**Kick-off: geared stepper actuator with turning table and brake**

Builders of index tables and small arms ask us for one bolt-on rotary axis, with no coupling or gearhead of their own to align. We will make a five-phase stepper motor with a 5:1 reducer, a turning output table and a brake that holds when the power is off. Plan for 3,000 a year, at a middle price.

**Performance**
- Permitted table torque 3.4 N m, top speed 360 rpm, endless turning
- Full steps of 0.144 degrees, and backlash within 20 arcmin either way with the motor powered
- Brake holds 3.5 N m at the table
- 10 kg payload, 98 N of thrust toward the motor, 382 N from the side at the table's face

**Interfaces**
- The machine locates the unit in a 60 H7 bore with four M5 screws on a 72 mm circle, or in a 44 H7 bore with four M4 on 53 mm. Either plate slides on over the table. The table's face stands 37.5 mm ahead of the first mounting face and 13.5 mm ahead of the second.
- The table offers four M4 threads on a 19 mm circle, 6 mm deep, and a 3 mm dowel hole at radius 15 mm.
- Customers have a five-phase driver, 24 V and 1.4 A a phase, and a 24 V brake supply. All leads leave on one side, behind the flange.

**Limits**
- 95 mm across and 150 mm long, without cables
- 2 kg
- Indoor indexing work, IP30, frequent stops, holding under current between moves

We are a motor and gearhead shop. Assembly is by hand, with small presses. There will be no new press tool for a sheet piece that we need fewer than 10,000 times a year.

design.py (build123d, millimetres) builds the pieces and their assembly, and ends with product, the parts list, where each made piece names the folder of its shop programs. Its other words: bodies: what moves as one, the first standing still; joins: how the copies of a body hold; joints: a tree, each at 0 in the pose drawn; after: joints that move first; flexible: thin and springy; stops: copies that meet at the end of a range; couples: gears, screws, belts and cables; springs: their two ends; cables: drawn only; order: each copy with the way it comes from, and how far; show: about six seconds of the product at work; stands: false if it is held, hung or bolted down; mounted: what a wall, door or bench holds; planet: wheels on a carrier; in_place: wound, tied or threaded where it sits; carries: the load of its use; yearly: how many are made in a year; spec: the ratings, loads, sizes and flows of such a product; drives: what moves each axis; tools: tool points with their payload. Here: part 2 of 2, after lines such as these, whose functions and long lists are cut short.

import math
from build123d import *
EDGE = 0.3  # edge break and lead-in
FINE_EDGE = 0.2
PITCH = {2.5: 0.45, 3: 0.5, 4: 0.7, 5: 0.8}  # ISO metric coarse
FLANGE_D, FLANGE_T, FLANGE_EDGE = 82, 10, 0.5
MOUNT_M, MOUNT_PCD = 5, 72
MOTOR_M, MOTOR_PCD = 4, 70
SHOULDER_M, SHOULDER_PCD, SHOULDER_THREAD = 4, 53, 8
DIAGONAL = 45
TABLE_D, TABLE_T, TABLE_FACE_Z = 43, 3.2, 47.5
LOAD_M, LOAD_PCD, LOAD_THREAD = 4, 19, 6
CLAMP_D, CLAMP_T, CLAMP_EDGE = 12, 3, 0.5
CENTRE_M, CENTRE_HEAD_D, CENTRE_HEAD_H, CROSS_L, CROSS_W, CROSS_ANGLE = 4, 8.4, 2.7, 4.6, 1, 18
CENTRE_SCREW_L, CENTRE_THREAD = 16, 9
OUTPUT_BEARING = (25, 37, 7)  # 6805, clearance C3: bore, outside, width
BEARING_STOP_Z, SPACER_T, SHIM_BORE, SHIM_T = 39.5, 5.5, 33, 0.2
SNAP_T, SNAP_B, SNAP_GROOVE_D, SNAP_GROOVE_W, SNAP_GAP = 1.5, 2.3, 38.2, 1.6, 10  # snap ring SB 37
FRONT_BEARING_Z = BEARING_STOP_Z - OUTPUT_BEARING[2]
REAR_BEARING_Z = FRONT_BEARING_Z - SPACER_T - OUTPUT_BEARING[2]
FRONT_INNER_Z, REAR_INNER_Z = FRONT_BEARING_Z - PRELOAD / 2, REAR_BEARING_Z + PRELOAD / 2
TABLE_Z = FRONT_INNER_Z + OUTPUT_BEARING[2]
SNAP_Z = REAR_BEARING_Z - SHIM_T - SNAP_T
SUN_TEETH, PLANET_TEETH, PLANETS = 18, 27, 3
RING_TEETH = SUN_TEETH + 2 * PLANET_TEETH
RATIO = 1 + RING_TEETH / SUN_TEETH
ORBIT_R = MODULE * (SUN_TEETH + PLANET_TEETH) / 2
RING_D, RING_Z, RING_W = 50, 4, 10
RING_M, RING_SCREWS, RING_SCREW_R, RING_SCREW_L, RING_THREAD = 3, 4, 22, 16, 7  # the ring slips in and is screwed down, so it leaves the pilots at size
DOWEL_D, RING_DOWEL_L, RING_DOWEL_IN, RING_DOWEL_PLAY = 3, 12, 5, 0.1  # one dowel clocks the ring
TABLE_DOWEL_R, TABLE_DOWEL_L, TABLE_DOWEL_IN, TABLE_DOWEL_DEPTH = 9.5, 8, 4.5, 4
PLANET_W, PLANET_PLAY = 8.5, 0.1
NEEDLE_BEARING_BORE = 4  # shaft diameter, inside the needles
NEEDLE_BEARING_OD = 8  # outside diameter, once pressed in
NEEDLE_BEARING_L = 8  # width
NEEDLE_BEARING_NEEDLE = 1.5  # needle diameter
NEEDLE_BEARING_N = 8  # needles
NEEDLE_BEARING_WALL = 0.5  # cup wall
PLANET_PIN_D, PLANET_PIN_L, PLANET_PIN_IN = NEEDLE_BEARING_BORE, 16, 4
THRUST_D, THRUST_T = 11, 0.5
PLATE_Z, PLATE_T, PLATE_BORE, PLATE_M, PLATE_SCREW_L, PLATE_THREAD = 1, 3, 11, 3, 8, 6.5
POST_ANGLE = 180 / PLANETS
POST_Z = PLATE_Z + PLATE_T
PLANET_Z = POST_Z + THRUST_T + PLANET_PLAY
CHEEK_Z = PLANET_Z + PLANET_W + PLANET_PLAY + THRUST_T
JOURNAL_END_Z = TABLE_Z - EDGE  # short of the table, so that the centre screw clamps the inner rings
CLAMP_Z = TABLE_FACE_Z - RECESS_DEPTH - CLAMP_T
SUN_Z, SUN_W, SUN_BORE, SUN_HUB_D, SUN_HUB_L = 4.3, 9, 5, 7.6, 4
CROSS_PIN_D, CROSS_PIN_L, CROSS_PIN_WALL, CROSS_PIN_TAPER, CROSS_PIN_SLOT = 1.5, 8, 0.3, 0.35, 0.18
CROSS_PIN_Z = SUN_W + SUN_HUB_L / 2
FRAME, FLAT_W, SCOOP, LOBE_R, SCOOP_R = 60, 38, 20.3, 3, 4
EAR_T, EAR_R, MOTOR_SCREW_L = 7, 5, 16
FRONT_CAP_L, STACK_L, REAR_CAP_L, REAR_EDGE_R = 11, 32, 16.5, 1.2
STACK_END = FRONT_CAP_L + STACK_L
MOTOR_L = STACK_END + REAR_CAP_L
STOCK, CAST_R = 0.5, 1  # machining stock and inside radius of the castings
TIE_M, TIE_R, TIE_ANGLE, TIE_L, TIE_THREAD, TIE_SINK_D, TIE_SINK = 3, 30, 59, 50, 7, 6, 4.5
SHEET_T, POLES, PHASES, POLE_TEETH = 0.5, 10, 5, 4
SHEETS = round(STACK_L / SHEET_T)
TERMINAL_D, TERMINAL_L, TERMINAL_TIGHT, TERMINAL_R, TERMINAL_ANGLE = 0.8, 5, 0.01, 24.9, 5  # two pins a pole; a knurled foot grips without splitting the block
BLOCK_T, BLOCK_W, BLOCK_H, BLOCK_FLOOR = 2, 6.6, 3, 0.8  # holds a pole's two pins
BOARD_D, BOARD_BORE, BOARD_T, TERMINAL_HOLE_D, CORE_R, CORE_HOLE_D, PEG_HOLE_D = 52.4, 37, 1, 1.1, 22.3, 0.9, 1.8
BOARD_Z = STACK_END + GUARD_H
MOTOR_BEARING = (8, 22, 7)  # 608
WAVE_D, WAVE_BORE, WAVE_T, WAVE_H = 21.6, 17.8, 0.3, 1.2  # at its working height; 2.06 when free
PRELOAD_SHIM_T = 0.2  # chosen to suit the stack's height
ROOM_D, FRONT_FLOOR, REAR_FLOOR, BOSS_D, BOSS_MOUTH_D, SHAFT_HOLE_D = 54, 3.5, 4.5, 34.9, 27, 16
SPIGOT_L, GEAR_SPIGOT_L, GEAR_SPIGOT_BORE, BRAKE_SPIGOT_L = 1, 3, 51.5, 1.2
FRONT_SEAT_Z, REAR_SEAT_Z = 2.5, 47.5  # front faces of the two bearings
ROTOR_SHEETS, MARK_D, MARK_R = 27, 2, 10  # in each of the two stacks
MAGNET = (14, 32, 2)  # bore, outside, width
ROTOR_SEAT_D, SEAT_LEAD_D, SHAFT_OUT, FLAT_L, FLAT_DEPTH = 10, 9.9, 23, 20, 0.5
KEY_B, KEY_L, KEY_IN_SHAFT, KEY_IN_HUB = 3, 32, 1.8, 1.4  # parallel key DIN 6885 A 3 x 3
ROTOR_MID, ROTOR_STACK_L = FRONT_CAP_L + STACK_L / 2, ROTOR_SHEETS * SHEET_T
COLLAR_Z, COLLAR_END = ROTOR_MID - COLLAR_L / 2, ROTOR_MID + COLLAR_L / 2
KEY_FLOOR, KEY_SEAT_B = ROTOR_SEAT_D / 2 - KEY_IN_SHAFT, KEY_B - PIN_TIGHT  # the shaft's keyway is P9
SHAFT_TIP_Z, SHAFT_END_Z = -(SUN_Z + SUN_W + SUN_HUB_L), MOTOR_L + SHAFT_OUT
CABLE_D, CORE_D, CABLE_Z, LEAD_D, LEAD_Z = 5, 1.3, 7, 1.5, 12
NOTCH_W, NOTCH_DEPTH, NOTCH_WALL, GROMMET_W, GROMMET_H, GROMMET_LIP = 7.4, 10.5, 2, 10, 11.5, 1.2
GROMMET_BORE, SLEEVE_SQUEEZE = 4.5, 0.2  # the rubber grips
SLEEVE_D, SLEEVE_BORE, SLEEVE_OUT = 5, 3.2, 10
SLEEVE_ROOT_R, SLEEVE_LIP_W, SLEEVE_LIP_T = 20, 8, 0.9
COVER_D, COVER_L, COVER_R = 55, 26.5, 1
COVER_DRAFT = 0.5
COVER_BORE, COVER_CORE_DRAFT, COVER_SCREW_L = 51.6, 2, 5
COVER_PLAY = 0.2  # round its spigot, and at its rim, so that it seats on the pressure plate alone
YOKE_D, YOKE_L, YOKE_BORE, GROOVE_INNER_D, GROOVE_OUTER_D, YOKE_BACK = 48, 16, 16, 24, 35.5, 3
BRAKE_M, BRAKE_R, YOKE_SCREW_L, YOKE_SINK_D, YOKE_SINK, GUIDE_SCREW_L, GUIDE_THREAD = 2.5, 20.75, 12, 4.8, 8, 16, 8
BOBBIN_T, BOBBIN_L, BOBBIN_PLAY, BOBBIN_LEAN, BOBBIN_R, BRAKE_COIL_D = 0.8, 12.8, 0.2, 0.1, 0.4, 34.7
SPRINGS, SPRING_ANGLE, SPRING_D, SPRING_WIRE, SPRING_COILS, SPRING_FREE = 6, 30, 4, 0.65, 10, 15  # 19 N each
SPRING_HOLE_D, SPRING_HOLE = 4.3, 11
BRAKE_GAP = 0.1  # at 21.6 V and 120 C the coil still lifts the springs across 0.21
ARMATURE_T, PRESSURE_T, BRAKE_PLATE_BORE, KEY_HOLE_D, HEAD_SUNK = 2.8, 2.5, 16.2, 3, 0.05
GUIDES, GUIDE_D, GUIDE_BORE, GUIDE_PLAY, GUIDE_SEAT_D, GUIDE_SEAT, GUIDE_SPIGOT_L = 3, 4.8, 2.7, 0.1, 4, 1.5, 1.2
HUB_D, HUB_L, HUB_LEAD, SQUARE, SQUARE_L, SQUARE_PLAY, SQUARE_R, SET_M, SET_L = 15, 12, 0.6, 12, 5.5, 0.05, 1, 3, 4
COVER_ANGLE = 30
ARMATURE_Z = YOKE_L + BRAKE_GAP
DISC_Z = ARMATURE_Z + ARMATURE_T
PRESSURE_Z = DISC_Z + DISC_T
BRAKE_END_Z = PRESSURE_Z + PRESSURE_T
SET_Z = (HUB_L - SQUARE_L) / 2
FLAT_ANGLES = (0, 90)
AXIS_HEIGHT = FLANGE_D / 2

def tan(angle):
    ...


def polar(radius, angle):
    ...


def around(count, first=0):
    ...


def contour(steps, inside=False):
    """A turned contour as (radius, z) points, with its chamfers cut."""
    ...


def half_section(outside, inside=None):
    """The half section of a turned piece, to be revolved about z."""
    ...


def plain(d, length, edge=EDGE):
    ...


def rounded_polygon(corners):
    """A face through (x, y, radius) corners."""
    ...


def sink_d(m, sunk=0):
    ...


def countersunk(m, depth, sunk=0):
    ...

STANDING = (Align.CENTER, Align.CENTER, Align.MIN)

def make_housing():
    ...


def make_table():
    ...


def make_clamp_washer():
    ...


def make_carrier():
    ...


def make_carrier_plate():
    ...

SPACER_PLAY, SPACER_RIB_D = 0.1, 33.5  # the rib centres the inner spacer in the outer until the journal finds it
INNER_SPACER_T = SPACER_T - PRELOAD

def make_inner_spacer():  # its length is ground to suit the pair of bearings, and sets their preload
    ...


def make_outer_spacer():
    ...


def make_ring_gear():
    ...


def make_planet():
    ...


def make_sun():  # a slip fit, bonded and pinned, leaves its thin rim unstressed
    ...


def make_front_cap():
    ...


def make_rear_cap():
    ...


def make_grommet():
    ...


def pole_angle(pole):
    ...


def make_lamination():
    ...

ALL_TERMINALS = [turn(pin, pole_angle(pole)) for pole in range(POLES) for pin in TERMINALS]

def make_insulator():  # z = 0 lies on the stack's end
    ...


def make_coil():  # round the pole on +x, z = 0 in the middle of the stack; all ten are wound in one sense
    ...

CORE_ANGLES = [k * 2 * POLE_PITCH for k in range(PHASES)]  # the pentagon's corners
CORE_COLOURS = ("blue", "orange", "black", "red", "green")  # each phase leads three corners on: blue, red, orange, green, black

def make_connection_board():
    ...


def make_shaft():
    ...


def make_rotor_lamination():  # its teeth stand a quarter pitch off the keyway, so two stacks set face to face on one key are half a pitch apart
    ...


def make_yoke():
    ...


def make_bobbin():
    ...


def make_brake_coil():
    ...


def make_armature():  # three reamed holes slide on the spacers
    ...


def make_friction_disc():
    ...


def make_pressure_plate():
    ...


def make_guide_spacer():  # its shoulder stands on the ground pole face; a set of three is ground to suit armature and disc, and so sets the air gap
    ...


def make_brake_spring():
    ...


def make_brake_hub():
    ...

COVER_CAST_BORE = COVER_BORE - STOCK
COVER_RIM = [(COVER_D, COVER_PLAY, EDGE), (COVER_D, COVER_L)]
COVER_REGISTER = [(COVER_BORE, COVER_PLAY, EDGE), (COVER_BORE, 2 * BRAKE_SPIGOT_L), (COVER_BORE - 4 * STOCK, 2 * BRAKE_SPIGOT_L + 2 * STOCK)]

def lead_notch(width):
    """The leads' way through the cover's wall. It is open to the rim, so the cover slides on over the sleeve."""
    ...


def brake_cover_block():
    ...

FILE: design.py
def brake_cover_casting():
    room = [(0, -STOCK, 0), (COVER_CAST_BORE / 2, -STOCK, 0), (COVER_CAST_BORE / 2 - (BRAKE_END_Z + STOCK) * tan(COVER_CORE_DRAFT), BRAKE_END_Z, CAST_R / 2), (0, BRAKE_END_Z, 0)]
    with BuildPart() as casting:
        add(brake_cover_block())
        revolve(Plane.XZ * rounded_polygon(room), Axis.Z, mode=Mode.SUBTRACT)
        add(lead_notch(SLEEVE_D - SLEEVE_SQUEEZE), mode=Mode.SUBTRACT)
    return casting.part


def make_brake_cover():
    with BuildPart() as cover:
        add(brake_cover_casting())
        revolve(half_section(COVER_RIM), Axis.Z, mode=Mode.INTERSECT)
        revolve(half_section([(2 * r, z) for r, z in contour(COVER_REGISTER, True)]), Axis.Z, mode=Mode.SUBTRACT)
        with Locations((0, 0, COVER_L)), PolarLocations(BRAKE_R, GUIDES, COVER_ANGLE):
            add(countersunk(BRAKE_M, COVER_L - BRAKE_END_Z, HEAD_SUNK), mode=Mode.SUBTRACT)
    return cover.part


SLEEVE_LIP_Z = BRAKE_SPIGOT_L + EDGE
SLEEVE_BACK = [(COVER_BORE, COVER_PLAY), (COVER_BORE, SLEEVE_LIP_Z), (YOKE_D, SLEEVE_LIP_Z), (YOKE_D, LEAD_Z)]  # it clears the rear cap's spigot and lies on the yoke


def make_lead_sleeve():  # potted in the yoke with the leads; its tongue fills the cover's notch flush, and a lip behind the wall keeps it there
    with BuildPart() as sleeve:
        revolve(half_section([(COVER_D, COVER_PLAY), (COVER_D - 2 * LEAD_Z * tan(COVER_DRAFT), LEAD_Z)], SLEEVE_BACK), Axis.Z)
        add(lead_notch(SLEEVE_D), mode=Mode.INTERSECT)
        with BuildSketch(Plane.XY.offset(SLEEVE_LIP_Z)):
            Circle(YOKE_D / 2 + SLEEVE_LIP_T)
            Circle(YOKE_D / 2, mode=Mode.SUBTRACT)
            Rectangle(COVER_D, SLEEVE_LIP_W, align=(Align.MAX, Align.CENTER), mode=Mode.INTERSECT)
        extrude(amount=YOKE_L - EDGE - SLEEVE_LIP_Z)
        with BuildSketch(Plane.YZ.offset(-SLEEVE_ROOT_R)), Locations((0, LEAD_Z)):
            Circle(SLEEVE_D / 2)
        extrude(amount=SLEEVE_ROOT_R - COVER_D / 2 - SLEEVE_OUT)
        with Locations(Location((-COVER_D / 2, 0, LEAD_Z), (0, 90, 0))):
            Hole(SLEEVE_BORE / 2)
    return sleeve.part


# Bought parts

def shank(m, length, top=0):
    point = 0.12 * m
    return [(m, -length, point), (m, top)]


def hex_socket(across, depth, top):
    with BuildPart() as socket:
        with BuildSketch(Plane.XY.offset(top)):
            RegularPolygon(across / 2, 6, major_radius=False)
        extrude(amount=-depth)
    return socket.part


def cross_recess(span, width, depth, top):
    with BuildPart() as recess:
        for plane in (Plane.XZ, Plane.YZ):
            with BuildSketch(plane):
                Polygon((-span / 2, top), (-width / 2, top - depth), (width / 2, top - depth), (span / 2, top), align=None)
            extrude(amount=width / 2, both=True)
    return recess.part


def make_cap_screw(m, length):  # ISO 4762
    head, key = {2.5: (4.5, 2), 3: (5.5, 2.5), 4: (7, 3)}[m]
    with BuildPart() as screw:
        revolve(half_section([*shank(m, length), (head, 0), (head, m, m / 10)]), Axis.Z)
        add(hex_socket(key, 0.55 * m, m), mode=Mode.SUBTRACT)
    return screw.part


def make_sunk_screw(m, length):  # ISO 10642
    key, deep = {2.5: (1.5, 1.1), 3: (2, 1.3)}[m]
    with BuildPart() as screw:
        revolve(half_section([*shank(m, length, (m - sink_d(m)) / 2), (sink_d(m), 0)]), Axis.Z)
        add(hex_socket(key, deep, 0), mode=Mode.SUBTRACT)
    return screw.part


def make_centre_screw():  # ISO 7046
    rim = CENTRE_HEAD_H - (CENTRE_HEAD_D - CENTRE_M) / 2
    with BuildPart() as screw:
        revolve(half_section([*shank(CENTRE_M, CENTRE_SCREW_L, -CENTRE_HEAD_H), (CENTRE_HEAD_D, -rim), (CENTRE_HEAD_D, 0, FINE_EDGE)]), Axis.Z)
        add(cross_recess(CROSS_L, CROSS_W, 2.4, 0), mode=Mode.SUBTRACT)
    return screw.part


def make_set_screw():  # ISO 4026
    with BuildPart() as screw:
        revolve(half_section(shank(SET_M, SET_L)), Axis.Z)
        add(hex_socket(1.5, 1.5, 0), mode=Mode.SUBTRACT)
    return screw.part


def make_dowel(d, length, edge=EDGE):  # ISO 8734 dowels, the planets' bearing pins and the terminal pins
    with BuildPart() as pin:
        revolve(half_section(plain(d, length, edge)), Axis.Z)
    return pin.part


def make_rotor_key():  # DIN 6885 A
    with BuildPart() as key:
        with BuildSketch():
            SlotOverall(KEY_L, KEY_B)
        extrude(amount=KEY_B)
        chamfer(key.edges().group_by(Axis.Z)[0] + key.edges().group_by(Axis.Z)[-1], FINE_EDGE)
    return key.part


def make_cross_pin():  # ISO 8752
    with BuildPart() as pin:
        with Locations((0, 0, -CROSS_PIN_L / 2)):
            Cylinder(CROSS_PIN_D / 2, CROSS_PIN_L)
            chamfer(pin.edges().filter_by(GeomType.CIRCLE), CROSS_PIN_TAPER, 0.5 * CROSS_PIN_WALL)
            Cylinder(CROSS_PIN_D / 2 - CROSS_PIN_WALL, CROSS_PIN_L, mode=Mode.SUBTRACT)
        with Locations((0, -CROSS_PIN_D / 2, -CROSS_PIN_L / 2)):
            Box(CROSS_PIN_SLOT, CROSS_PIN_D, CROSS_PIN_L, mode=Mode.SUBTRACT)
    return pin.part


def make_ring(bore, outside, width):
    with BuildPart() as ring:
        with BuildSketch():
            Circle(outside / 2)
            Circle(bore / 2, mode=Mode.SUBTRACT)
        extrude(amount=width)
    return ring.part


def race_d(bore, outside):
    return bore + 0.32 * (outside - bore)


def make_inner_ring(bore, outside, width):
    with BuildPart() as ring:
        revolve(half_section(plain(race_d(bore, outside), width, 0), plain(bore, width)), Axis.Z)
    return ring.part


def make_outer_ring(bore, outside, width):
    with BuildPart() as ring:
        revolve(half_section(plain(outside, width), plain(race_d(bore, outside) + 0.4, width, 0)), Axis.Z)
    return ring.part


def make_needle_bearing_cup():
    with BuildPart() as cup:
        Cylinder(NEEDLE_BEARING_OD / 2, NEEDLE_BEARING_L)
        fillet(cup.edges().filter_by(GeomType.CIRCLE), 0.8 * NEEDLE_BEARING_WALL)  # drawn and rolled over
        Cylinder(NEEDLE_BEARING_OD / 2 - NEEDLE_BEARING_WALL, NEEDLE_BEARING_L - 2 * NEEDLE_BEARING_WALL, mode=Mode.SUBTRACT)
        Cylinder(NEEDLE_BEARING_BORE / 2 + 0.2 * NEEDLE_BEARING_NEEDLE, NEEDLE_BEARING_L, mode=Mode.SUBTRACT)  # the lips keep the cage in
    return Pos(0, 0, NEEDLE_BEARING_L / 2) * cup.part


def make_needle_bearing_needles():
    middle, room = (NEEDLE_BEARING_BORE + NEEDLE_BEARING_NEEDLE) / 2, NEEDLE_BEARING_L - 2 * NEEDLE_BEARING_WALL
    with BuildPart() as needles:
        Cylinder(middle + 0.25 * NEEDLE_BEARING_NEEDLE, room - 0.2)  # the cage
        Cylinder(middle - 0.2 * NEEDLE_BEARING_NEEDLE, room, mode=Mode.SUBTRACT)
        with PolarLocations(middle, NEEDLE_BEARING_N):
            Cylinder(NEEDLE_BEARING_NEEDLE / 2 - 0.01, room - 0.4 * NEEDLE_BEARING_NEEDLE - 0.6)
    return Pos(0, 0, NEEDLE_BEARING_L / 2) * needles.part


def make_snap_ring():
    with BuildPart() as ring:
        add(make_ring(SNAP_GROOVE_D - 2 * SNAP_B, SNAP_GROOVE_D, SNAP_T))
        with Locations((0, SNAP_GROOVE_D / 2, 0)):
            Box(SNAP_GAP, SNAP_GAP, SNAP_T, align=STANDING, mode=Mode.SUBTRACT)
    return ring.part


def make_wave_washer():
    wave = (WAVE_H - WAVE_T) / 2
    rims = [Edge.make_spline([(*polar(d / 2, a), wave + wave * math.cos(math.radians(3 * a))) for a in range(0, 360, 10)], periodic=True) for d in (WAVE_BORE, WAVE_D)]
    with BuildPart() as washer:
        extrude(Face.make_surface_from_curves(*rims), amount=WAVE_T, dir=(0, 0, 1))
    return washer.part


# Places

def fore(z, radius=0, angle=0):
    """z ahead of the motor's face, looking forward."""
    return Location((0, 0, AXIS_HEIGHT), (90, 0, 0)) * Rot(0, 0, angle) * Pos(radius, 0, z)


def aft(z, radius=0, angle=0):
    """z behind the motor's face, looking rearward."""
    return Location((0, 0, AXIS_HEIGHT), (-90, 0, 0)) * Rot(0, 0, angle) * Pos(radius, 0, z)


FLIP, OUTWARD = Rot(180, 0, 0), Rot(0, 90, 0)
MOTOR_SEATS = (FRONT_SEAT_Z, REAR_SEAT_Z)
NEEDLE_Z = PLANET_Z + (PLANET_W - NEEDLE_BEARING_L) / 2
HUB_Z = SHAFT_END_Z - HUB_L

if __name__ == "__main__":
    planet, needle_cup, needles, planet_pin = make_planet(), make_needle_bearing_cup(), make_needle_bearing_needles(), make_dowel(PLANET_PIN_D, PLANET_PIN_L)
    thrust_washer, plate_screw = make_ring(PLANET_PIN_D + 0.1, THRUST_D, THRUST_T), make_sunk_screw(PLATE_M, PLATE_SCREW_L)
    ring_screw, table_dowel = make_cap_screw(RING_M, RING_SCREW_L), make_dowel(DOWEL_D, TABLE_DOWEL_L)
    output_inner, output_outer = make_inner_ring(*OUTPUT_BEARING), make_outer_ring(*OUTPUT_BEARING)
    motor_inner, motor_outer = make_inner_ring(*MOTOR_BEARING), make_outer_ring(*MOTOR_BEARING)
    lamination, insulator, coil, rotor_lamination = make_lamination(), make_insulator(), make_coil(), make_rotor_lamination()
    terminal_pin = make_dowel(TERMINAL_D, TERMINAL_L, FINE_EDGE)
    motor_screw, tie_screw, yoke_screw = make_cap_screw(MOTOR_M, MOTOR_SCREW_L), make_cap_screw(TIE_M, TIE_L), make_cap_screw(BRAKE_M, YOKE_SCREW_L)
    guide_screw, cover_screw, set_screw = make_sunk_screw(BRAKE_M, GUIDE_SCREW_L), make_sunk_screw(BRAKE_M, COVER_SCREW_L), make_set_screw()
    guide_spacer, brake_spring = make_guide_spacer(), make_brake_spring()
    assembly = Compound(children=[
        fore(0) * make_housing(),  # Housing-1
        fore(TABLE_Z) * make_table(),  # Table-1
        fore(CLAMP_Z) * make_clamp_washer(),  # Clamp washer-1
        fore(CLAMP_Z + CLAMP_T, 0, CROSS_ANGLE) * make_centre_screw(),  # Centre screw-1
        *[fore(JOURNAL_END_Z - TABLE_DOWEL_IN, TABLE_DOWEL_R, a) * table_dowel for a in around(2)],  # Table dowel
        *[fore(z) * output_inner for z in (FRONT_INNER_Z, REAR_INNER_Z)],  # Output bearing inner
        *[fore(z) * output_outer for z in (FRONT_BEARING_Z, REAR_BEARING_Z)],  # Output bearing outer
        fore(FRONT_INNER_Z - INNER_SPACER_T) * make_inner_spacer(),  # Inner spacer-1
        fore(FRONT_BEARING_Z - SPACER_T) * make_outer_spacer(),  # Outer spacer-1
        fore(SNAP_Z + SNAP_T) * make_ring(SHIM_BORE, OUTPUT_BEARING[1] - SPACER_PLAY, SHIM_T),  # Bearing shim-1
        fore(SNAP_Z) * make_snap_ring(),  # Snap ring-1
        fore(RING_Z) * make_ring_gear(),  # Ring gear-1
        fore(RING_Z + RING_W + RING_DOWEL_IN - RING_DOWEL_L, RING_SCREW_R, DIAGONAL) * make_dowel(DOWEL_D, RING_DOWEL_L),  # Ring dowel-1
        *[fore(RING_Z, RING_SCREW_R, a) * FLIP * ring_screw for a in around(RING_SCREWS)],  # Ring screw
        fore(0) * make_carrier(),  # Carrier-1
        fore(PLATE_Z) * make_carrier_plate(),  # Carrier plate-1
        *[fore(PLATE_Z, ORBIT_R, a) * FLIP * plate_screw for a in around(PLANETS, POST_ANGLE)],  # Plate screw
        *[fore(CHEEK_Z + PLANET_PIN_IN - PLANET_PIN_L, ORBIT_R, a) * planet_pin for a in around(PLANETS)],  # Planet pin
        *[fore(z, ORBIT_R, a) * thrust_washer for z in (CHEEK_Z - THRUST_T, POST_Z) for a in around(PLANETS)],  # Thrust washer
        *[fore(PLANET_Z, ORBIT_R, a) * planet for a in around(PLANETS)],  # Planet
        *[fore(NEEDLE_Z, ORBIT_R, a) * needle_cup for a in around(PLANETS)],  # Needle cup
        *[fore(NEEDLE_Z, ORBIT_R, a) * needles for a in around(PLANETS)],  # Needles
        fore(SUN_Z) * make_sun(),  # Sun-1
        fore(SUN_Z + CROSS_PIN_Z, CROSS_PIN_L / 2) * OUTWARD * make_cross_pin(),  # Cross pin-1
        aft(FRONT_CAP_L) * FLIP * make_front_cap(),  # Front cap-1
        *[aft(EAR_T, MOTOR_PCD / 2, a) * motor_screw for a in around(4, DIAGONAL)],  # Motor screw
        *[aft(FRONT_CAP_L + k * SHEET_T) * lamination for k in range(SHEETS)],  # Lamination
        *[place * insulator for place in (aft(FRONT_CAP_L) * FLIP, aft(STACK_END))],  # Insulator
        *[aft(STACK_END + BLOCK_FLOOR) * Pos(*pin) * terminal_pin for pin in ALL_TERMINALS],  # Terminal pin
        *[aft(ROTOR_MID, 0, pole_angle(k)) * coil for k in range(POLES)],  # Coil
        aft(BOARD_Z) * make_connection_board(),  # Connection board-1
        aft(STACK_END) * make_rear_cap(),  # Rear cap-1
        aft(STACK_END) * make_grommet(),  # Grommet-1
        *[aft(MOTOR_L - TIE_SINK, TIE_R, a) * tie_screw for a in around(4, TIE_ANGLE)],  # Tie screw
        aft(0) * make_shaft(),  # Shaft-1
        aft(ROTOR_MID, KEY_FLOOR) * OUTWARD * make_rotor_key(),  # Rotor key-1
        *[stack * Pos(0, 0, k * SHEET_T) * rotor_lamination for stack in (aft(COLLAR_Z) * FLIP, aft(COLLAR_END)) for k in range(ROTOR_SHEETS)],  # Rotor lamination
        aft(ROTOR_MID - MAGNET[2] / 2) * make_ring(*MAGNET),  # Magnet-1
        *[aft(z) * motor_inner for z in MOTOR_SEATS],  # Motor bearing inner
        *[aft(z) * motor_outer for z in MOTOR_SEATS],  # Motor bearing outer
        aft(REAR_SEAT_Z + MOTOR_BEARING[2]) * make_wave_washer(),  # Wave washer-1
        aft(REAR_SEAT_Z + MOTOR_BEARING[2] + WAVE_H) * make_ring(SHAFT_HOLE_D, MOTOR_BEARING[1] - SPACER_PLAY, PRELOAD_SHIM_T),  # Preload shim-1
        aft(HUB_Z) * make_brake_hub(),  # Brake hub-1
        *[aft(HUB_Z + SET_Z, MOTOR_BEARING[0] / 2 - FLAT_DEPTH + SET_L, a) * OUTWARD * set_screw for a in FLAT_ANGLES],  # Set screw
        aft(MOTOR_L) * make_yoke(),  # Yoke-1
        *[aft(MOTOR_L + YOKE_L - YOKE_SINK, BRAKE_R, a) * yoke_screw for a in around(4, DIAGONAL)],  # Yoke screw
        aft(MOTOR_L + YOKE_BACK) * make_bobbin(),  # Bobbin-1
        aft(MOTOR_L + YOKE_BACK) * make_brake_coil(),  # Brake coil-1
        *[aft(MOTOR_L + YOKE_L - SPRING_HOLE, BRAKE_R, a) * brake_spring for a in around(SPRINGS, SPRING_ANGLE)],  # Brake spring
        *[aft(MOTOR_L + YOKE_L, BRAKE_R, a) * guide_spacer for a in around(GUIDES)],  # Guide spacer
        aft(MOTOR_L + ARMATURE_Z) * make_armature(),  # Armature-1
        aft(MOTOR_L + DISC_Z) * make_friction_disc(),  # Friction disc-1
        aft(MOTOR_L + PRESSURE_Z) * make_pressure_plate(),  # Pressure plate-1
        *[aft(MOTOR_L + BRAKE_END_Z - HEAD_SUNK, BRAKE_R, a) * guide_screw for a in around(GUIDES)],  # Guide screw
        aft(MOTOR_L) * make_brake_cover(),  # Brake cover-1
        *[aft(MOTOR_L + COVER_L - HEAD_SUNK, BRAKE_R, a) * cover_screw for a in around(GUIDES, COVER_ANGLE)],  # Cover screw
        aft(MOTOR_L) * make_lead_sleeve(),  # Lead sleeve-1
    ])


def copies(name, count, first=1):
    return [f"{name}-{k}" for k in range(first, first + count)]


def spot(place):
    return [round(v, 3) for v in place.position]


def made(name, material, finish, **more):
    return {name: {"folder": name.lower().replace(" ", "_"), "material": material, "finish": finish, **more}}


def thread(m, start, end, male=False):
    return {"male": male, "d": m, "pitch": PITCH[m], "from": list(start), "to": list(end)}


def threads(m, radius, angles, top, bottom):
    return [thread(m, (*polar(radius, a), top), (*polar(radius, a), bottom)) for a in angles]


def put(names, way, travel):
    return {"put": [names] if isinstance(names, str) else names, "from": way, "travel": travel}


def heading(angle, rise=0):
    """A direction across the axis, at an angle as in aft(), that rises rearward."""
    x, y = polar(1, angle)
    return [round(x, 3), rise, round(-y, 3)]


FRONT, REAR, LEFT, RIGHT = [0, -1, 0], [0, 1, 0], [-1, 0, 0], [1, 0, 0]
LAMINATIONS, COILS, PINS = copies("Lamination", SHEETS), copies("Coil", POLES), copies("Terminal pin", len(ALL_TERMINALS))
FRONT_STACK, REAR_STACK = copies("Rotor lamination", ROTOR_SHEETS), copies("Rotor lamination", ROTOR_SHEETS, ROTOR_SHEETS + 1)
EXIT_Z = STACK_END + CABLE_Z
CORE_LAY_R, CABLE_BEND, CABLE_RUN = 1.2, 18, 60
CORE_WAYS = ((21, 3.4), (24.6, 2.2), (22.6, 0.6), (22.6, 0.6), (24.6, 2.2))  # each core's radius, and its level behind the cable's middle


def core(colour, pad, lane, level):
    """One core, from its place in the cable's lay, round the ring board to its pad."""
    way = 1 if pad < 180 else -1
    across, back = CORE_LAY_R * math.sin(math.radians(pad)), CORE_LAY_R * math.cos(math.radians(pad))
    start = aft(EXIT_Z + back) * Pos(-FRAME / 2 + NOTCH_WALL / 2, across, 0)
    run = [["frame", spot(aft(EXIT_Z + level, lane, a)), heading(a - 90 * way)] for a in range(180 - 18 * way, round(pad) + 12 * way, -30 * way)]
    end = ["frame", spot(aft(BOARD_Z + BOARD_T, CORE_R, pad)), heading(pad - 90 * way, -1)]
    return {"d": CORE_D, "finish": f"{colour} plastic", "through": [["frame", spot(start), RIGHT], *run, end]}


def flying(d, finish, start, out):
    x, y, z = start
    away = [-0.3, 0.9, -0.3]
    bent = [-out - CABLE_BEND, y + CABLE_BEND * 0.75, z - CABLE_BEND / 4]
    return {"d": d, "finish": finish, "through": [["frame", start, LEFT], ["frame", [-out, y, z], LEFT], ["frame", bent, away], ["frame", [p + CABLE_RUN * a for p, a in zip(bent, away)], away]]}


product = {
    "name": "Five-phase stepper rotary actuator, 5:1, with brake",
    "yearly": 3000,
    "pieces": {
        **made("Housing", "aluminium 6061-T6", "aluminium", threads=threads(MOTOR_M, MOTOR_PCD / 2, around(4, DIAGONAL), FLANGE_T, 0)),
        **made("Table", "steel C45", "nickel"),
        **made("Clamp washer", "stainless steel 303", "stainless steel"),
        **made("Carrier", "steel C45", "steel"),
        **made("Carrier plate", "steel C45", "steel"),
        **made("Inner spacer", "mild steel S235", "steel"),
        **made("Outer spacer", "mild steel S235", "steel"),
        **made("Ring gear", "alloy steel 42CrMo4", "steel"),
        **made("Planet", "case-hardening steel 16MnCr5", "steel"),
        **made("Sun", "case-hardening steel 16MnCr5", "steel"),
        **made("Front cap", "aluminium A380", "aluminium"),
        **made("Rear cap", "aluminium A380", "aluminium"),
        **made("Lamination", "electrical steel M400-50A", "#2a2a2a paint"),  # the bonded stack is painted and ground as one; each sheet lists these steps
        **made("Insulator", "PA6-GF30", "white plastic"),
        **made("Connection board", "FR4", "green"),
        **made("Grommet", "rubber NBR", "black rubber"),
        **made("Shaft", "stainless steel 303", "stainless steel"),
        **made("Rotor lamination", "electrical steel M400-50A", "steel"),  # each bonded stack is ground as one; each sheet lists that step
        **made("Yoke", "free-cutting steel 11SMnPb30", "zinc steel"),
        **made("Bobbin", "PA6-GF30", "white plastic"),
        **made("Armature", "mild steel S235", "nickel"),
        **made("Friction disc", "bakelite", "brown plastic"),
        **made("Pressure plate", "mild steel S235", "nickel"),
        **made("Guide spacer", "stainless steel 303", "stainless steel"),
        **made("Brake spring", "spring steel", "steel"),
        **made("Brake hub", "free-cutting steel 11SMnPb30", "blackened steel"),
        **made("Brake cover", "aluminium A380", "#555555 paint"),
        **made("Lead sleeve", "rubber NBR", "black rubber"),
        "Centre screw": {"bought": "countersunk cross-recess screw ISO 7046 M4 x 16", "material": "stainless steel", "finish": "stainless steel", "grams": 1.7,
                         "threads": [thread(CENTRE_M, (0, 0, -CENTRE_HEAD_H), (0, 0, -CENTRE_SCREW_L), male=True)]},
        "Plate screw": {"bought": f"ISO10642 M{PLATE_M}x{PLATE_SCREW_L}"},
        "Ring screw": {"bought": f"ISO4762 M{RING_M}x{RING_SCREW_L}"},
        "Motor screw": {"bought": f"ISO4762 M{MOTOR_M}x{MOTOR_SCREW_L}", "finish": "zinc steel"},
        "Tie screw": {"bought": f"ISO4762 M{TIE_M}x{TIE_L}"},
        "Yoke screw": {"bought": f"ISO4762 M{BRAKE_M}x{YOKE_SCREW_L}"},
        "Guide screw": {"bought": f"ISO10642 M{BRAKE_M}x{GUIDE_SCREW_L}"},
        "Cover screw": {"bought": f"ISO10642 M{BRAKE_M}x{COVER_SCREW_L}"},
        "Set screw": {"bought": f"ISO4026 M{SET_M}x{SET_L}"},
        "Output bearing inner": {"bought": "BEARING 6805"},
        "Output bearing outer": {"bought": "BEARING 6805"},
        "Motor bearing inner": {"bought": "BEARING 608"},
        "Motor bearing outer": {"bought": "BEARING 608"},
        "Needle cup": {"bought": "drawn cup needle bearing HK0408, 4 x 8 x 8", "material": "case-hardened sheet steel", "finish": "bright steel", "grams": 0.88},
        "Needles": {"bought": "drawn cup needle bearing HK0408, 4 x 8 x 8", "material": "bearing steel 100Cr6 needles in a steel cage", "finish": "bright steel", "grams": 0.72},
        "Planet pin": {"bought": "hardened and ground bearing pin 4 h6 x 16", "material": "hardened steel, 60 HRC", "finish": "ground steel", "grams": 1.58},
        "Ring dowel": {"bought": "hardened dowel pin 3 m6 x 12, steel, ISO 8734", "material": "hardened steel, 60 HRC", "finish": "ground steel", "grams": 0.66},
        "Table dowel": {"bought": "hardened dowel pin 3 m6 x 8, steel, ISO 8734", "material": "hardened steel, 60 HRC", "finish": "ground steel", "grams": 0.44},
        "Cross pin": {"bought": "slotted spring pin ISO 8752 1.5 x 8, heavy duty, 1.58 kN", "material": "spring steel", "finish": "oiled spring steel", "grams": 0.066, "flexible": True},
        "Thrust washer": {"bought": "hardened thrust washer 4 x 11 x 0.5", "material": "hardened steel, 58 HRC", "finish": "bright steel", "grams": 0.32},
        "Bearing shim": {"bought": "bearing shim 33 x 37 x 0.2, chosen to take up the outer rings' end play", "material": "spring steel", "finish": "bright steel", "grams": 0.34},
        "Snap ring": {"bought": "bore snap ring SB 37 x 1.5, groove 38.2 x 1.6", "material": "spring steel", "finish": "blackened steel", "grams": 2.8, "flexible": True},
        "Wave washer": {"bought": "wave spring washer for bearing 608, 21.6 x 17.8 x 0.3, 30 N", "material": "spring steel", "finish": "bright steel", "grams": 0.277, "flexible": True},
        "Preload shim": {"bought": "shim ring DIN 988 16 x 22 x 0.2", "material": "spring steel", "finish": "bright steel", "grams": 0.28},
        "Rotor key": {"bought": "parallel key DIN6885 A 3 x 3 x 32, stainless steel 316", "material": "stainless steel 316", "finish": "stainless steel", "grams": 2.2},  # not magnetic, like the shaft
        "Magnet": {"bought": "neodymium ring N38SH, 150 C, 32 x 14 x 2, magnetised along its axis", "material": "neodymium", "finish": "nickel", "grams": 9.8},
        "Terminal pin": {"bought": "tinned bobbin terminal pin 0.8 x 5, with a knurled foot", "material": "phosphor bronze", "finish": "tin", "grams": 0.022},
        "Coil": {"bought": "enamelled copper wire 0.4, class B: winding of 47 turns, 0.55 ohm, 1.4 A", "material": "copper", "finish": "copper", "grams": 4.6},
        "Brake coil": {"bought": "enamelled copper wire 0.18, class B: winding of 1130 turns, 73 ohm, 24 V 8 W", "material": "copper", "finish": "copper", "grams": 24.5},
    },
    "bodies": {  # needles and thrust washers turn freely, and the friction disc floats along its hub
        "frame": ["Housing-1"],
        "output": ["Table-1", "Clamp washer-1", "Centre screw-1", "Carrier-1", "Carrier plate-1", "Inner spacer-1", *copies("Table dowel", 2), *copies("Output bearing inner", 2),
                   *copies("Plate screw", PLANETS), *copies("Planet pin", PLANETS), *copies("Needles", PLANETS), *copies("Thrust washer", 2 * PLANETS)],
        **{f"planet {k}": [f"Planet-{k}", f"Needle cup-{k}"] for k in range(1, PLANETS + 1)},
        "rotor": ["Shaft-1", "Sun-1", "Cross pin-1", "Rotor key-1", "Magnet-1", "Brake hub-1", "Friction disc-1", *FRONT_STACK, *REAR_STACK, *copies("Motor bearing inner", 2), *copies("Set screw", 2)],
        "armature": ["Armature-1"],
    },

    "joins": [  # every screw also has threadlocker, and the coils are varnished to their insulators
        *[[name, "Housing-1", "press"] for name in ["Ring dowel-1", *copies("Output bearing outer", 2)]],
        *[[name, "Carrier-1", "press"] for name in copies("Table dowel", 2) + copies("Planet pin", PLANETS) + copies("Output bearing inner", 2)],
        *[[f"Needle cup-{k}", f"Planet-{k}", "press"] for k in range(1, PLANETS + 1)],
        *[[name, "Shaft-1", "press"] for name in ["Cross pin-1", "Rotor key-1", *FRONT_STACK, *REAR_STACK, *copies("Motor bearing inner", 2)]],
        *[[name, "Shaft-1", "glue"] for name in ("Sun-1", "Magnet-1")],  # retaining compound
        *[[a, b, "glue"] for stack in (LAMINATIONS, FRONT_STACK, REAR_STACK) for a, b in zip(stack, stack[1:])],  # bonding varnish makes the sheets one stack
        *[join for k, pin in enumerate(PINS) for join in ([pin, "Insulator-2", "press"], [COILS[k // 2], pin, "solder"], [pin, "Connection board-1", "solder"])],  # the pins carry the board
        *[[name, "Yoke-1", "glue"] for name in ("Bobbin-1", "Lead sleeve-1")],  # potted, with the leads in their slot, which takes their pull
        ["Brake coil-1", "Bobbin-1", "linked"],
    ],
    "joints": [
        {"name": "table", "type": "hinge", "on": "frame", "moves": "output", "at": spot(fore(FRONT_BEARING_Z)), "axis": FRONT, "after": {"brake": BRAKE_GAP}},
        {"name": "rotor", "type": "hinge", "on": "frame", "moves": "rotor", "at": spot(aft(ROTOR_MID)), "axis": FRONT},
        *[{"name": f"planet {k}", "type": "hinge", "on": "output", "moves": f"planet {k}", "at": spot(fore(PLANET_Z + PLANET_W / 2, ORBIT_R, a)), "axis": FRONT}
          for k, a in enumerate(around(PLANETS), 1)],
        {"name": "brake", "type": "slide", "on": "frame", "moves": "armature", "at": spot(aft(MOTOR_L + ARMATURE_Z)), "axis": FRONT, "range": [0, BRAKE_GAP]},
    ],
    "stops": [{"joint": "brake", "at": 0, "between": ["Armature-1", "Friction disc-1"]}, {"joint": "brake", "at": BRAKE_GAP, "between": ["Armature-1", "Yoke-1"]}],
    "couples": [
        *[{"follows": f"planet {k}", "drive": "table", "ratio": -RING_TEETH / PLANET_TEETH, "between": [f"Planet-{k}", "Ring gear-1"], "planet": True} for k in range(1, PLANETS + 1)],
        {"follows": "rotor", "drive": "table", "ratio": RATIO, "between": ["Sun-1", "Planet-1"], "planet": True},
    ],
    "springs": [{"copy": f"Brake spring-{k}", "from": ["frame", spot(aft(MOTOR_L + YOKE_L - SPRING_HOLE, BRAKE_R, a))], "to": ["armature", spot(aft(MOTOR_L + ARMATURE_Z, BRAKE_R, a))]}
                for k, a in enumerate(around(SPRINGS, SPRING_ANGLE), 1)],
    "drives": [{"joint": "table", "by": [LAMINATIONS[SHEETS // 4], FRONT_STACK[ROTOR_SHEETS // 2]], "rated": 3.4, "peak": 3.9, "speed": 2160, "brake": True}],
    "tools": [{"on": "Table-1", "at": spot(fore(TABLE_FACE_Z)), "payload_kg": 10}],
    # Motor rail: the machine's five-phase chopper driver, on 24 V DC, set to 1.4 A a phase. The five-core cable (AWG 24: blue, red, orange, green, black)
    #   takes it to the pentagon's corners on the connection board, which joins opposite coils in series to five phases of 1.1 ohm; a core carries 2.8 A at most.
    # Brake rail: the machine's 24 V DC supply, 0.33 A, through its brake switch with a varistor across it, by the two 1.5 mm leads to the brake coil.
    # There is no encoder, sensor or fan. The machine fuses both rails; its stop button cuts both, and the springs then close the brake.
    "cables": [
        flying(CABLE_D, "black rubber", spot(aft(EXIT_Z, FRAME / 2 - NOTCH_WALL, 180)), FRAME / 2 + 2 * GROMMET_LIP),
        *[core(colour, pad, *way) for colour, pad, way in zip(CORE_COLOURS, CORE_ANGLES, CORE_WAYS)],
        *[flying(LEAD_D, f"{colour} plastic", spot(aft(MOTOR_L + LEAD_Z) * Pos(-BRAKE_COIL_D / 2, way * LEAD_D / 2, 0)), COVER_D / 2 + SLEEVE_OUT) for colour, way in (("red", 1), ("black", -1))],
    ],
    "order": [
        put("Housing-1", REAR, 50),
        put(["Output bearing outer-1", "Output bearing inner-1"], REAR, 45),
        put("Outer spacer-1", REAR, 40),
        put("Inner spacer-1", REAR, 40),
        put(["Output bearing outer-2", "Output bearing inner-2"], REAR, 35),
        put("Bearing shim-1", REAR, 30),
        put("Snap ring-1", REAR, 30),
        put("Ring dowel-1", REAR, 25),
        put("Ring gear-1", REAR, 20),
        put(copies("Ring screw", RING_SCREWS), REAR, 25),
        {"group": "carrier", "steps": [
            put("Carrier-1", REAR, 45),
            put(copies("Table dowel", 2), FRONT, 15),
            put(copies("Planet pin", PLANETS), REAR, 20),
            put(copies("Thrust washer", PLANETS), REAR, 20),
            *[step for k in range(1, PLANETS + 1) for step in (
                {"group": f"planet {k}", "steps": [put(f"Planet-{k}", REAR, 15), put([f"Needle cup-{k}", f"Needles-{k}"], REAR, 15)]}, put(f"@planet {k}", REAR, 20))],
            put(copies("Thrust washer", PLANETS, PLANETS + 1), REAR, 10),
            put("Carrier plate-1", REAR, 10),
            put(copies("Plate screw", PLANETS), REAR, 15)]},
        put("@carrier", REAR, 50),  # a sleeve backs the front inner ring, so the balls take none of the push
        put("Table-1", FRONT, 15),
        put("Clamp washer-1", FRONT, 15),
        put("Centre screw-1", FRONT, 25),
        {"group": "motor", "steps": [
            put("Front cap-1", REAR, 20),
            {"group": "rotor", "steps": [
                put("Shaft-1", REAR, 100),
                put("Rotor key-1", RIGHT, 10),
                {"group": "front stack", "steps": [put(name, FRONT, 2) for name in FRONT_STACK]},  # bonded on a mandrel, then ground
                put("@front stack", FRONT, 50),
                put("Magnet-1", REAR, 65),
                {"group": "rear stack", "steps": [put(name, REAR, 2) for name in REAR_STACK]},
                put("@rear stack", REAR, 60),
                put(["Motor bearing inner-1", "Motor bearing outer-1"], FRONT, 35),
                put(["Motor bearing inner-2", "Motor bearing outer-2"], REAR, 40)]},
            put("@rotor", REAR, 35),  # it is magnetised once the motor is closed
            {"group": "stator", "steps": [
                *[put(name, REAR, 2) for name in LAMINATIONS],  # bonded on a mandrel, with pins in the tie holes, then ground
                put("Insulator-1", FRONT, 20),
                {"group": "terminals", "steps": [put("Insulator-2", REAR, 20), put(PINS, REAR, 10)]},
                put("@terminals", REAR, 20),
                {"put": COILS, "in_place": "wound"},
                put("Connection board-1", REAR, 10)]},
            put("@stator", REAR, 80),
            put("Grommet-1", REAR, 20),  # bonded to the cable's jacket, with the cores soldered to the board
            {"group": "rear cap", "steps": [put("Rear cap-1", REAR, 20), put("Preload shim-1", FRONT, 20), put("Wave washer-1", FRONT, 20)]},
            put("@rear cap", REAR, 45),
            put(copies("Tie screw", 4), REAR, 60),
            put("Sun-1", FRONT, 20),
            put("Cross pin-1", LEFT, 12)]},
        put("@motor", REAR, 25),
        put(copies("Motor screw", 4), REAR, 70),
        put("Brake hub-1", REAR, 15),
        *[put(f"Set screw-{k}", heading(a), 10) for k, a in enumerate(FLAT_ANGLES, 1)],
        {"group": "magnet", "steps": [
            put("Yoke-1", REAR, 20),
            {"group": "spool", "steps": [put("Bobbin-1", REAR, 15), {"put": ["Brake coil-1"], "in_place": "wound"}]},
            put("@spool", REAR, 15),
            put("Lead sleeve-1", REAR, 20)]},  # with the two leads in it
        put("@magnet", REAR, 25),
        put(copies("Yoke screw", 4), REAR, 30),
        put(copies("Brake spring", SPRINGS), REAR, 20),
        put(copies("Guide spacer", GUIDES), REAR, 15),
        put("Armature-1", REAR, 15),
        put("Friction disc-1", REAR, 10),
        put("Pressure plate-1", REAR, 10),
        put(copies("Guide screw", GUIDES), REAR, 20),
        put("Brake cover-1", REAR, 30),
        put(copies("Cover screw", GUIDES), REAR, 15),
    ],
    "show": [
        {"move": {"brake": BRAKE_GAP}, "seconds": 0.3},
        *[{"move": {"table": angle}, "seconds": 0.9} for angle in (90, 180, 270, 360)],
        {"move": {"table": 0}, "seconds": 1.8},
        {"move": {"brake": 0}, "seconds": 0.3},
    ],
    "carries": [{"on": ["Table-1"], "newtons": 382}],
    "stands": False,
    "mounted": ["Housing-1"],
    "spec": {
        "size": [FLANGE_D, TABLE_FACE_Z + MOTOR_L + COVER_L, FLANGE_D], "grams": 1600, "volts": 24, "watts": 17, "ip": 30,
        "mates": [["Housing-1", f"PCD {MOUNT_PCD}"], ["Housing-1", f"PCD {SHOULDER_PCD}"], ["Table-1", f"PCD {LOAD_PCD}"]],
        "work": [{"drive": "rotor", "by": "motor", "out": "table", "travel": 360 / RATIO, "newtons": 3400, "rated": 810}],
        "loads": [{"joint": "table", "newton_metres": 3.5}, {"on": "Table-1", "newtons": 98, "way": REAR, "at": spot(fore(TABLE_FACE_Z))}],
    },
}
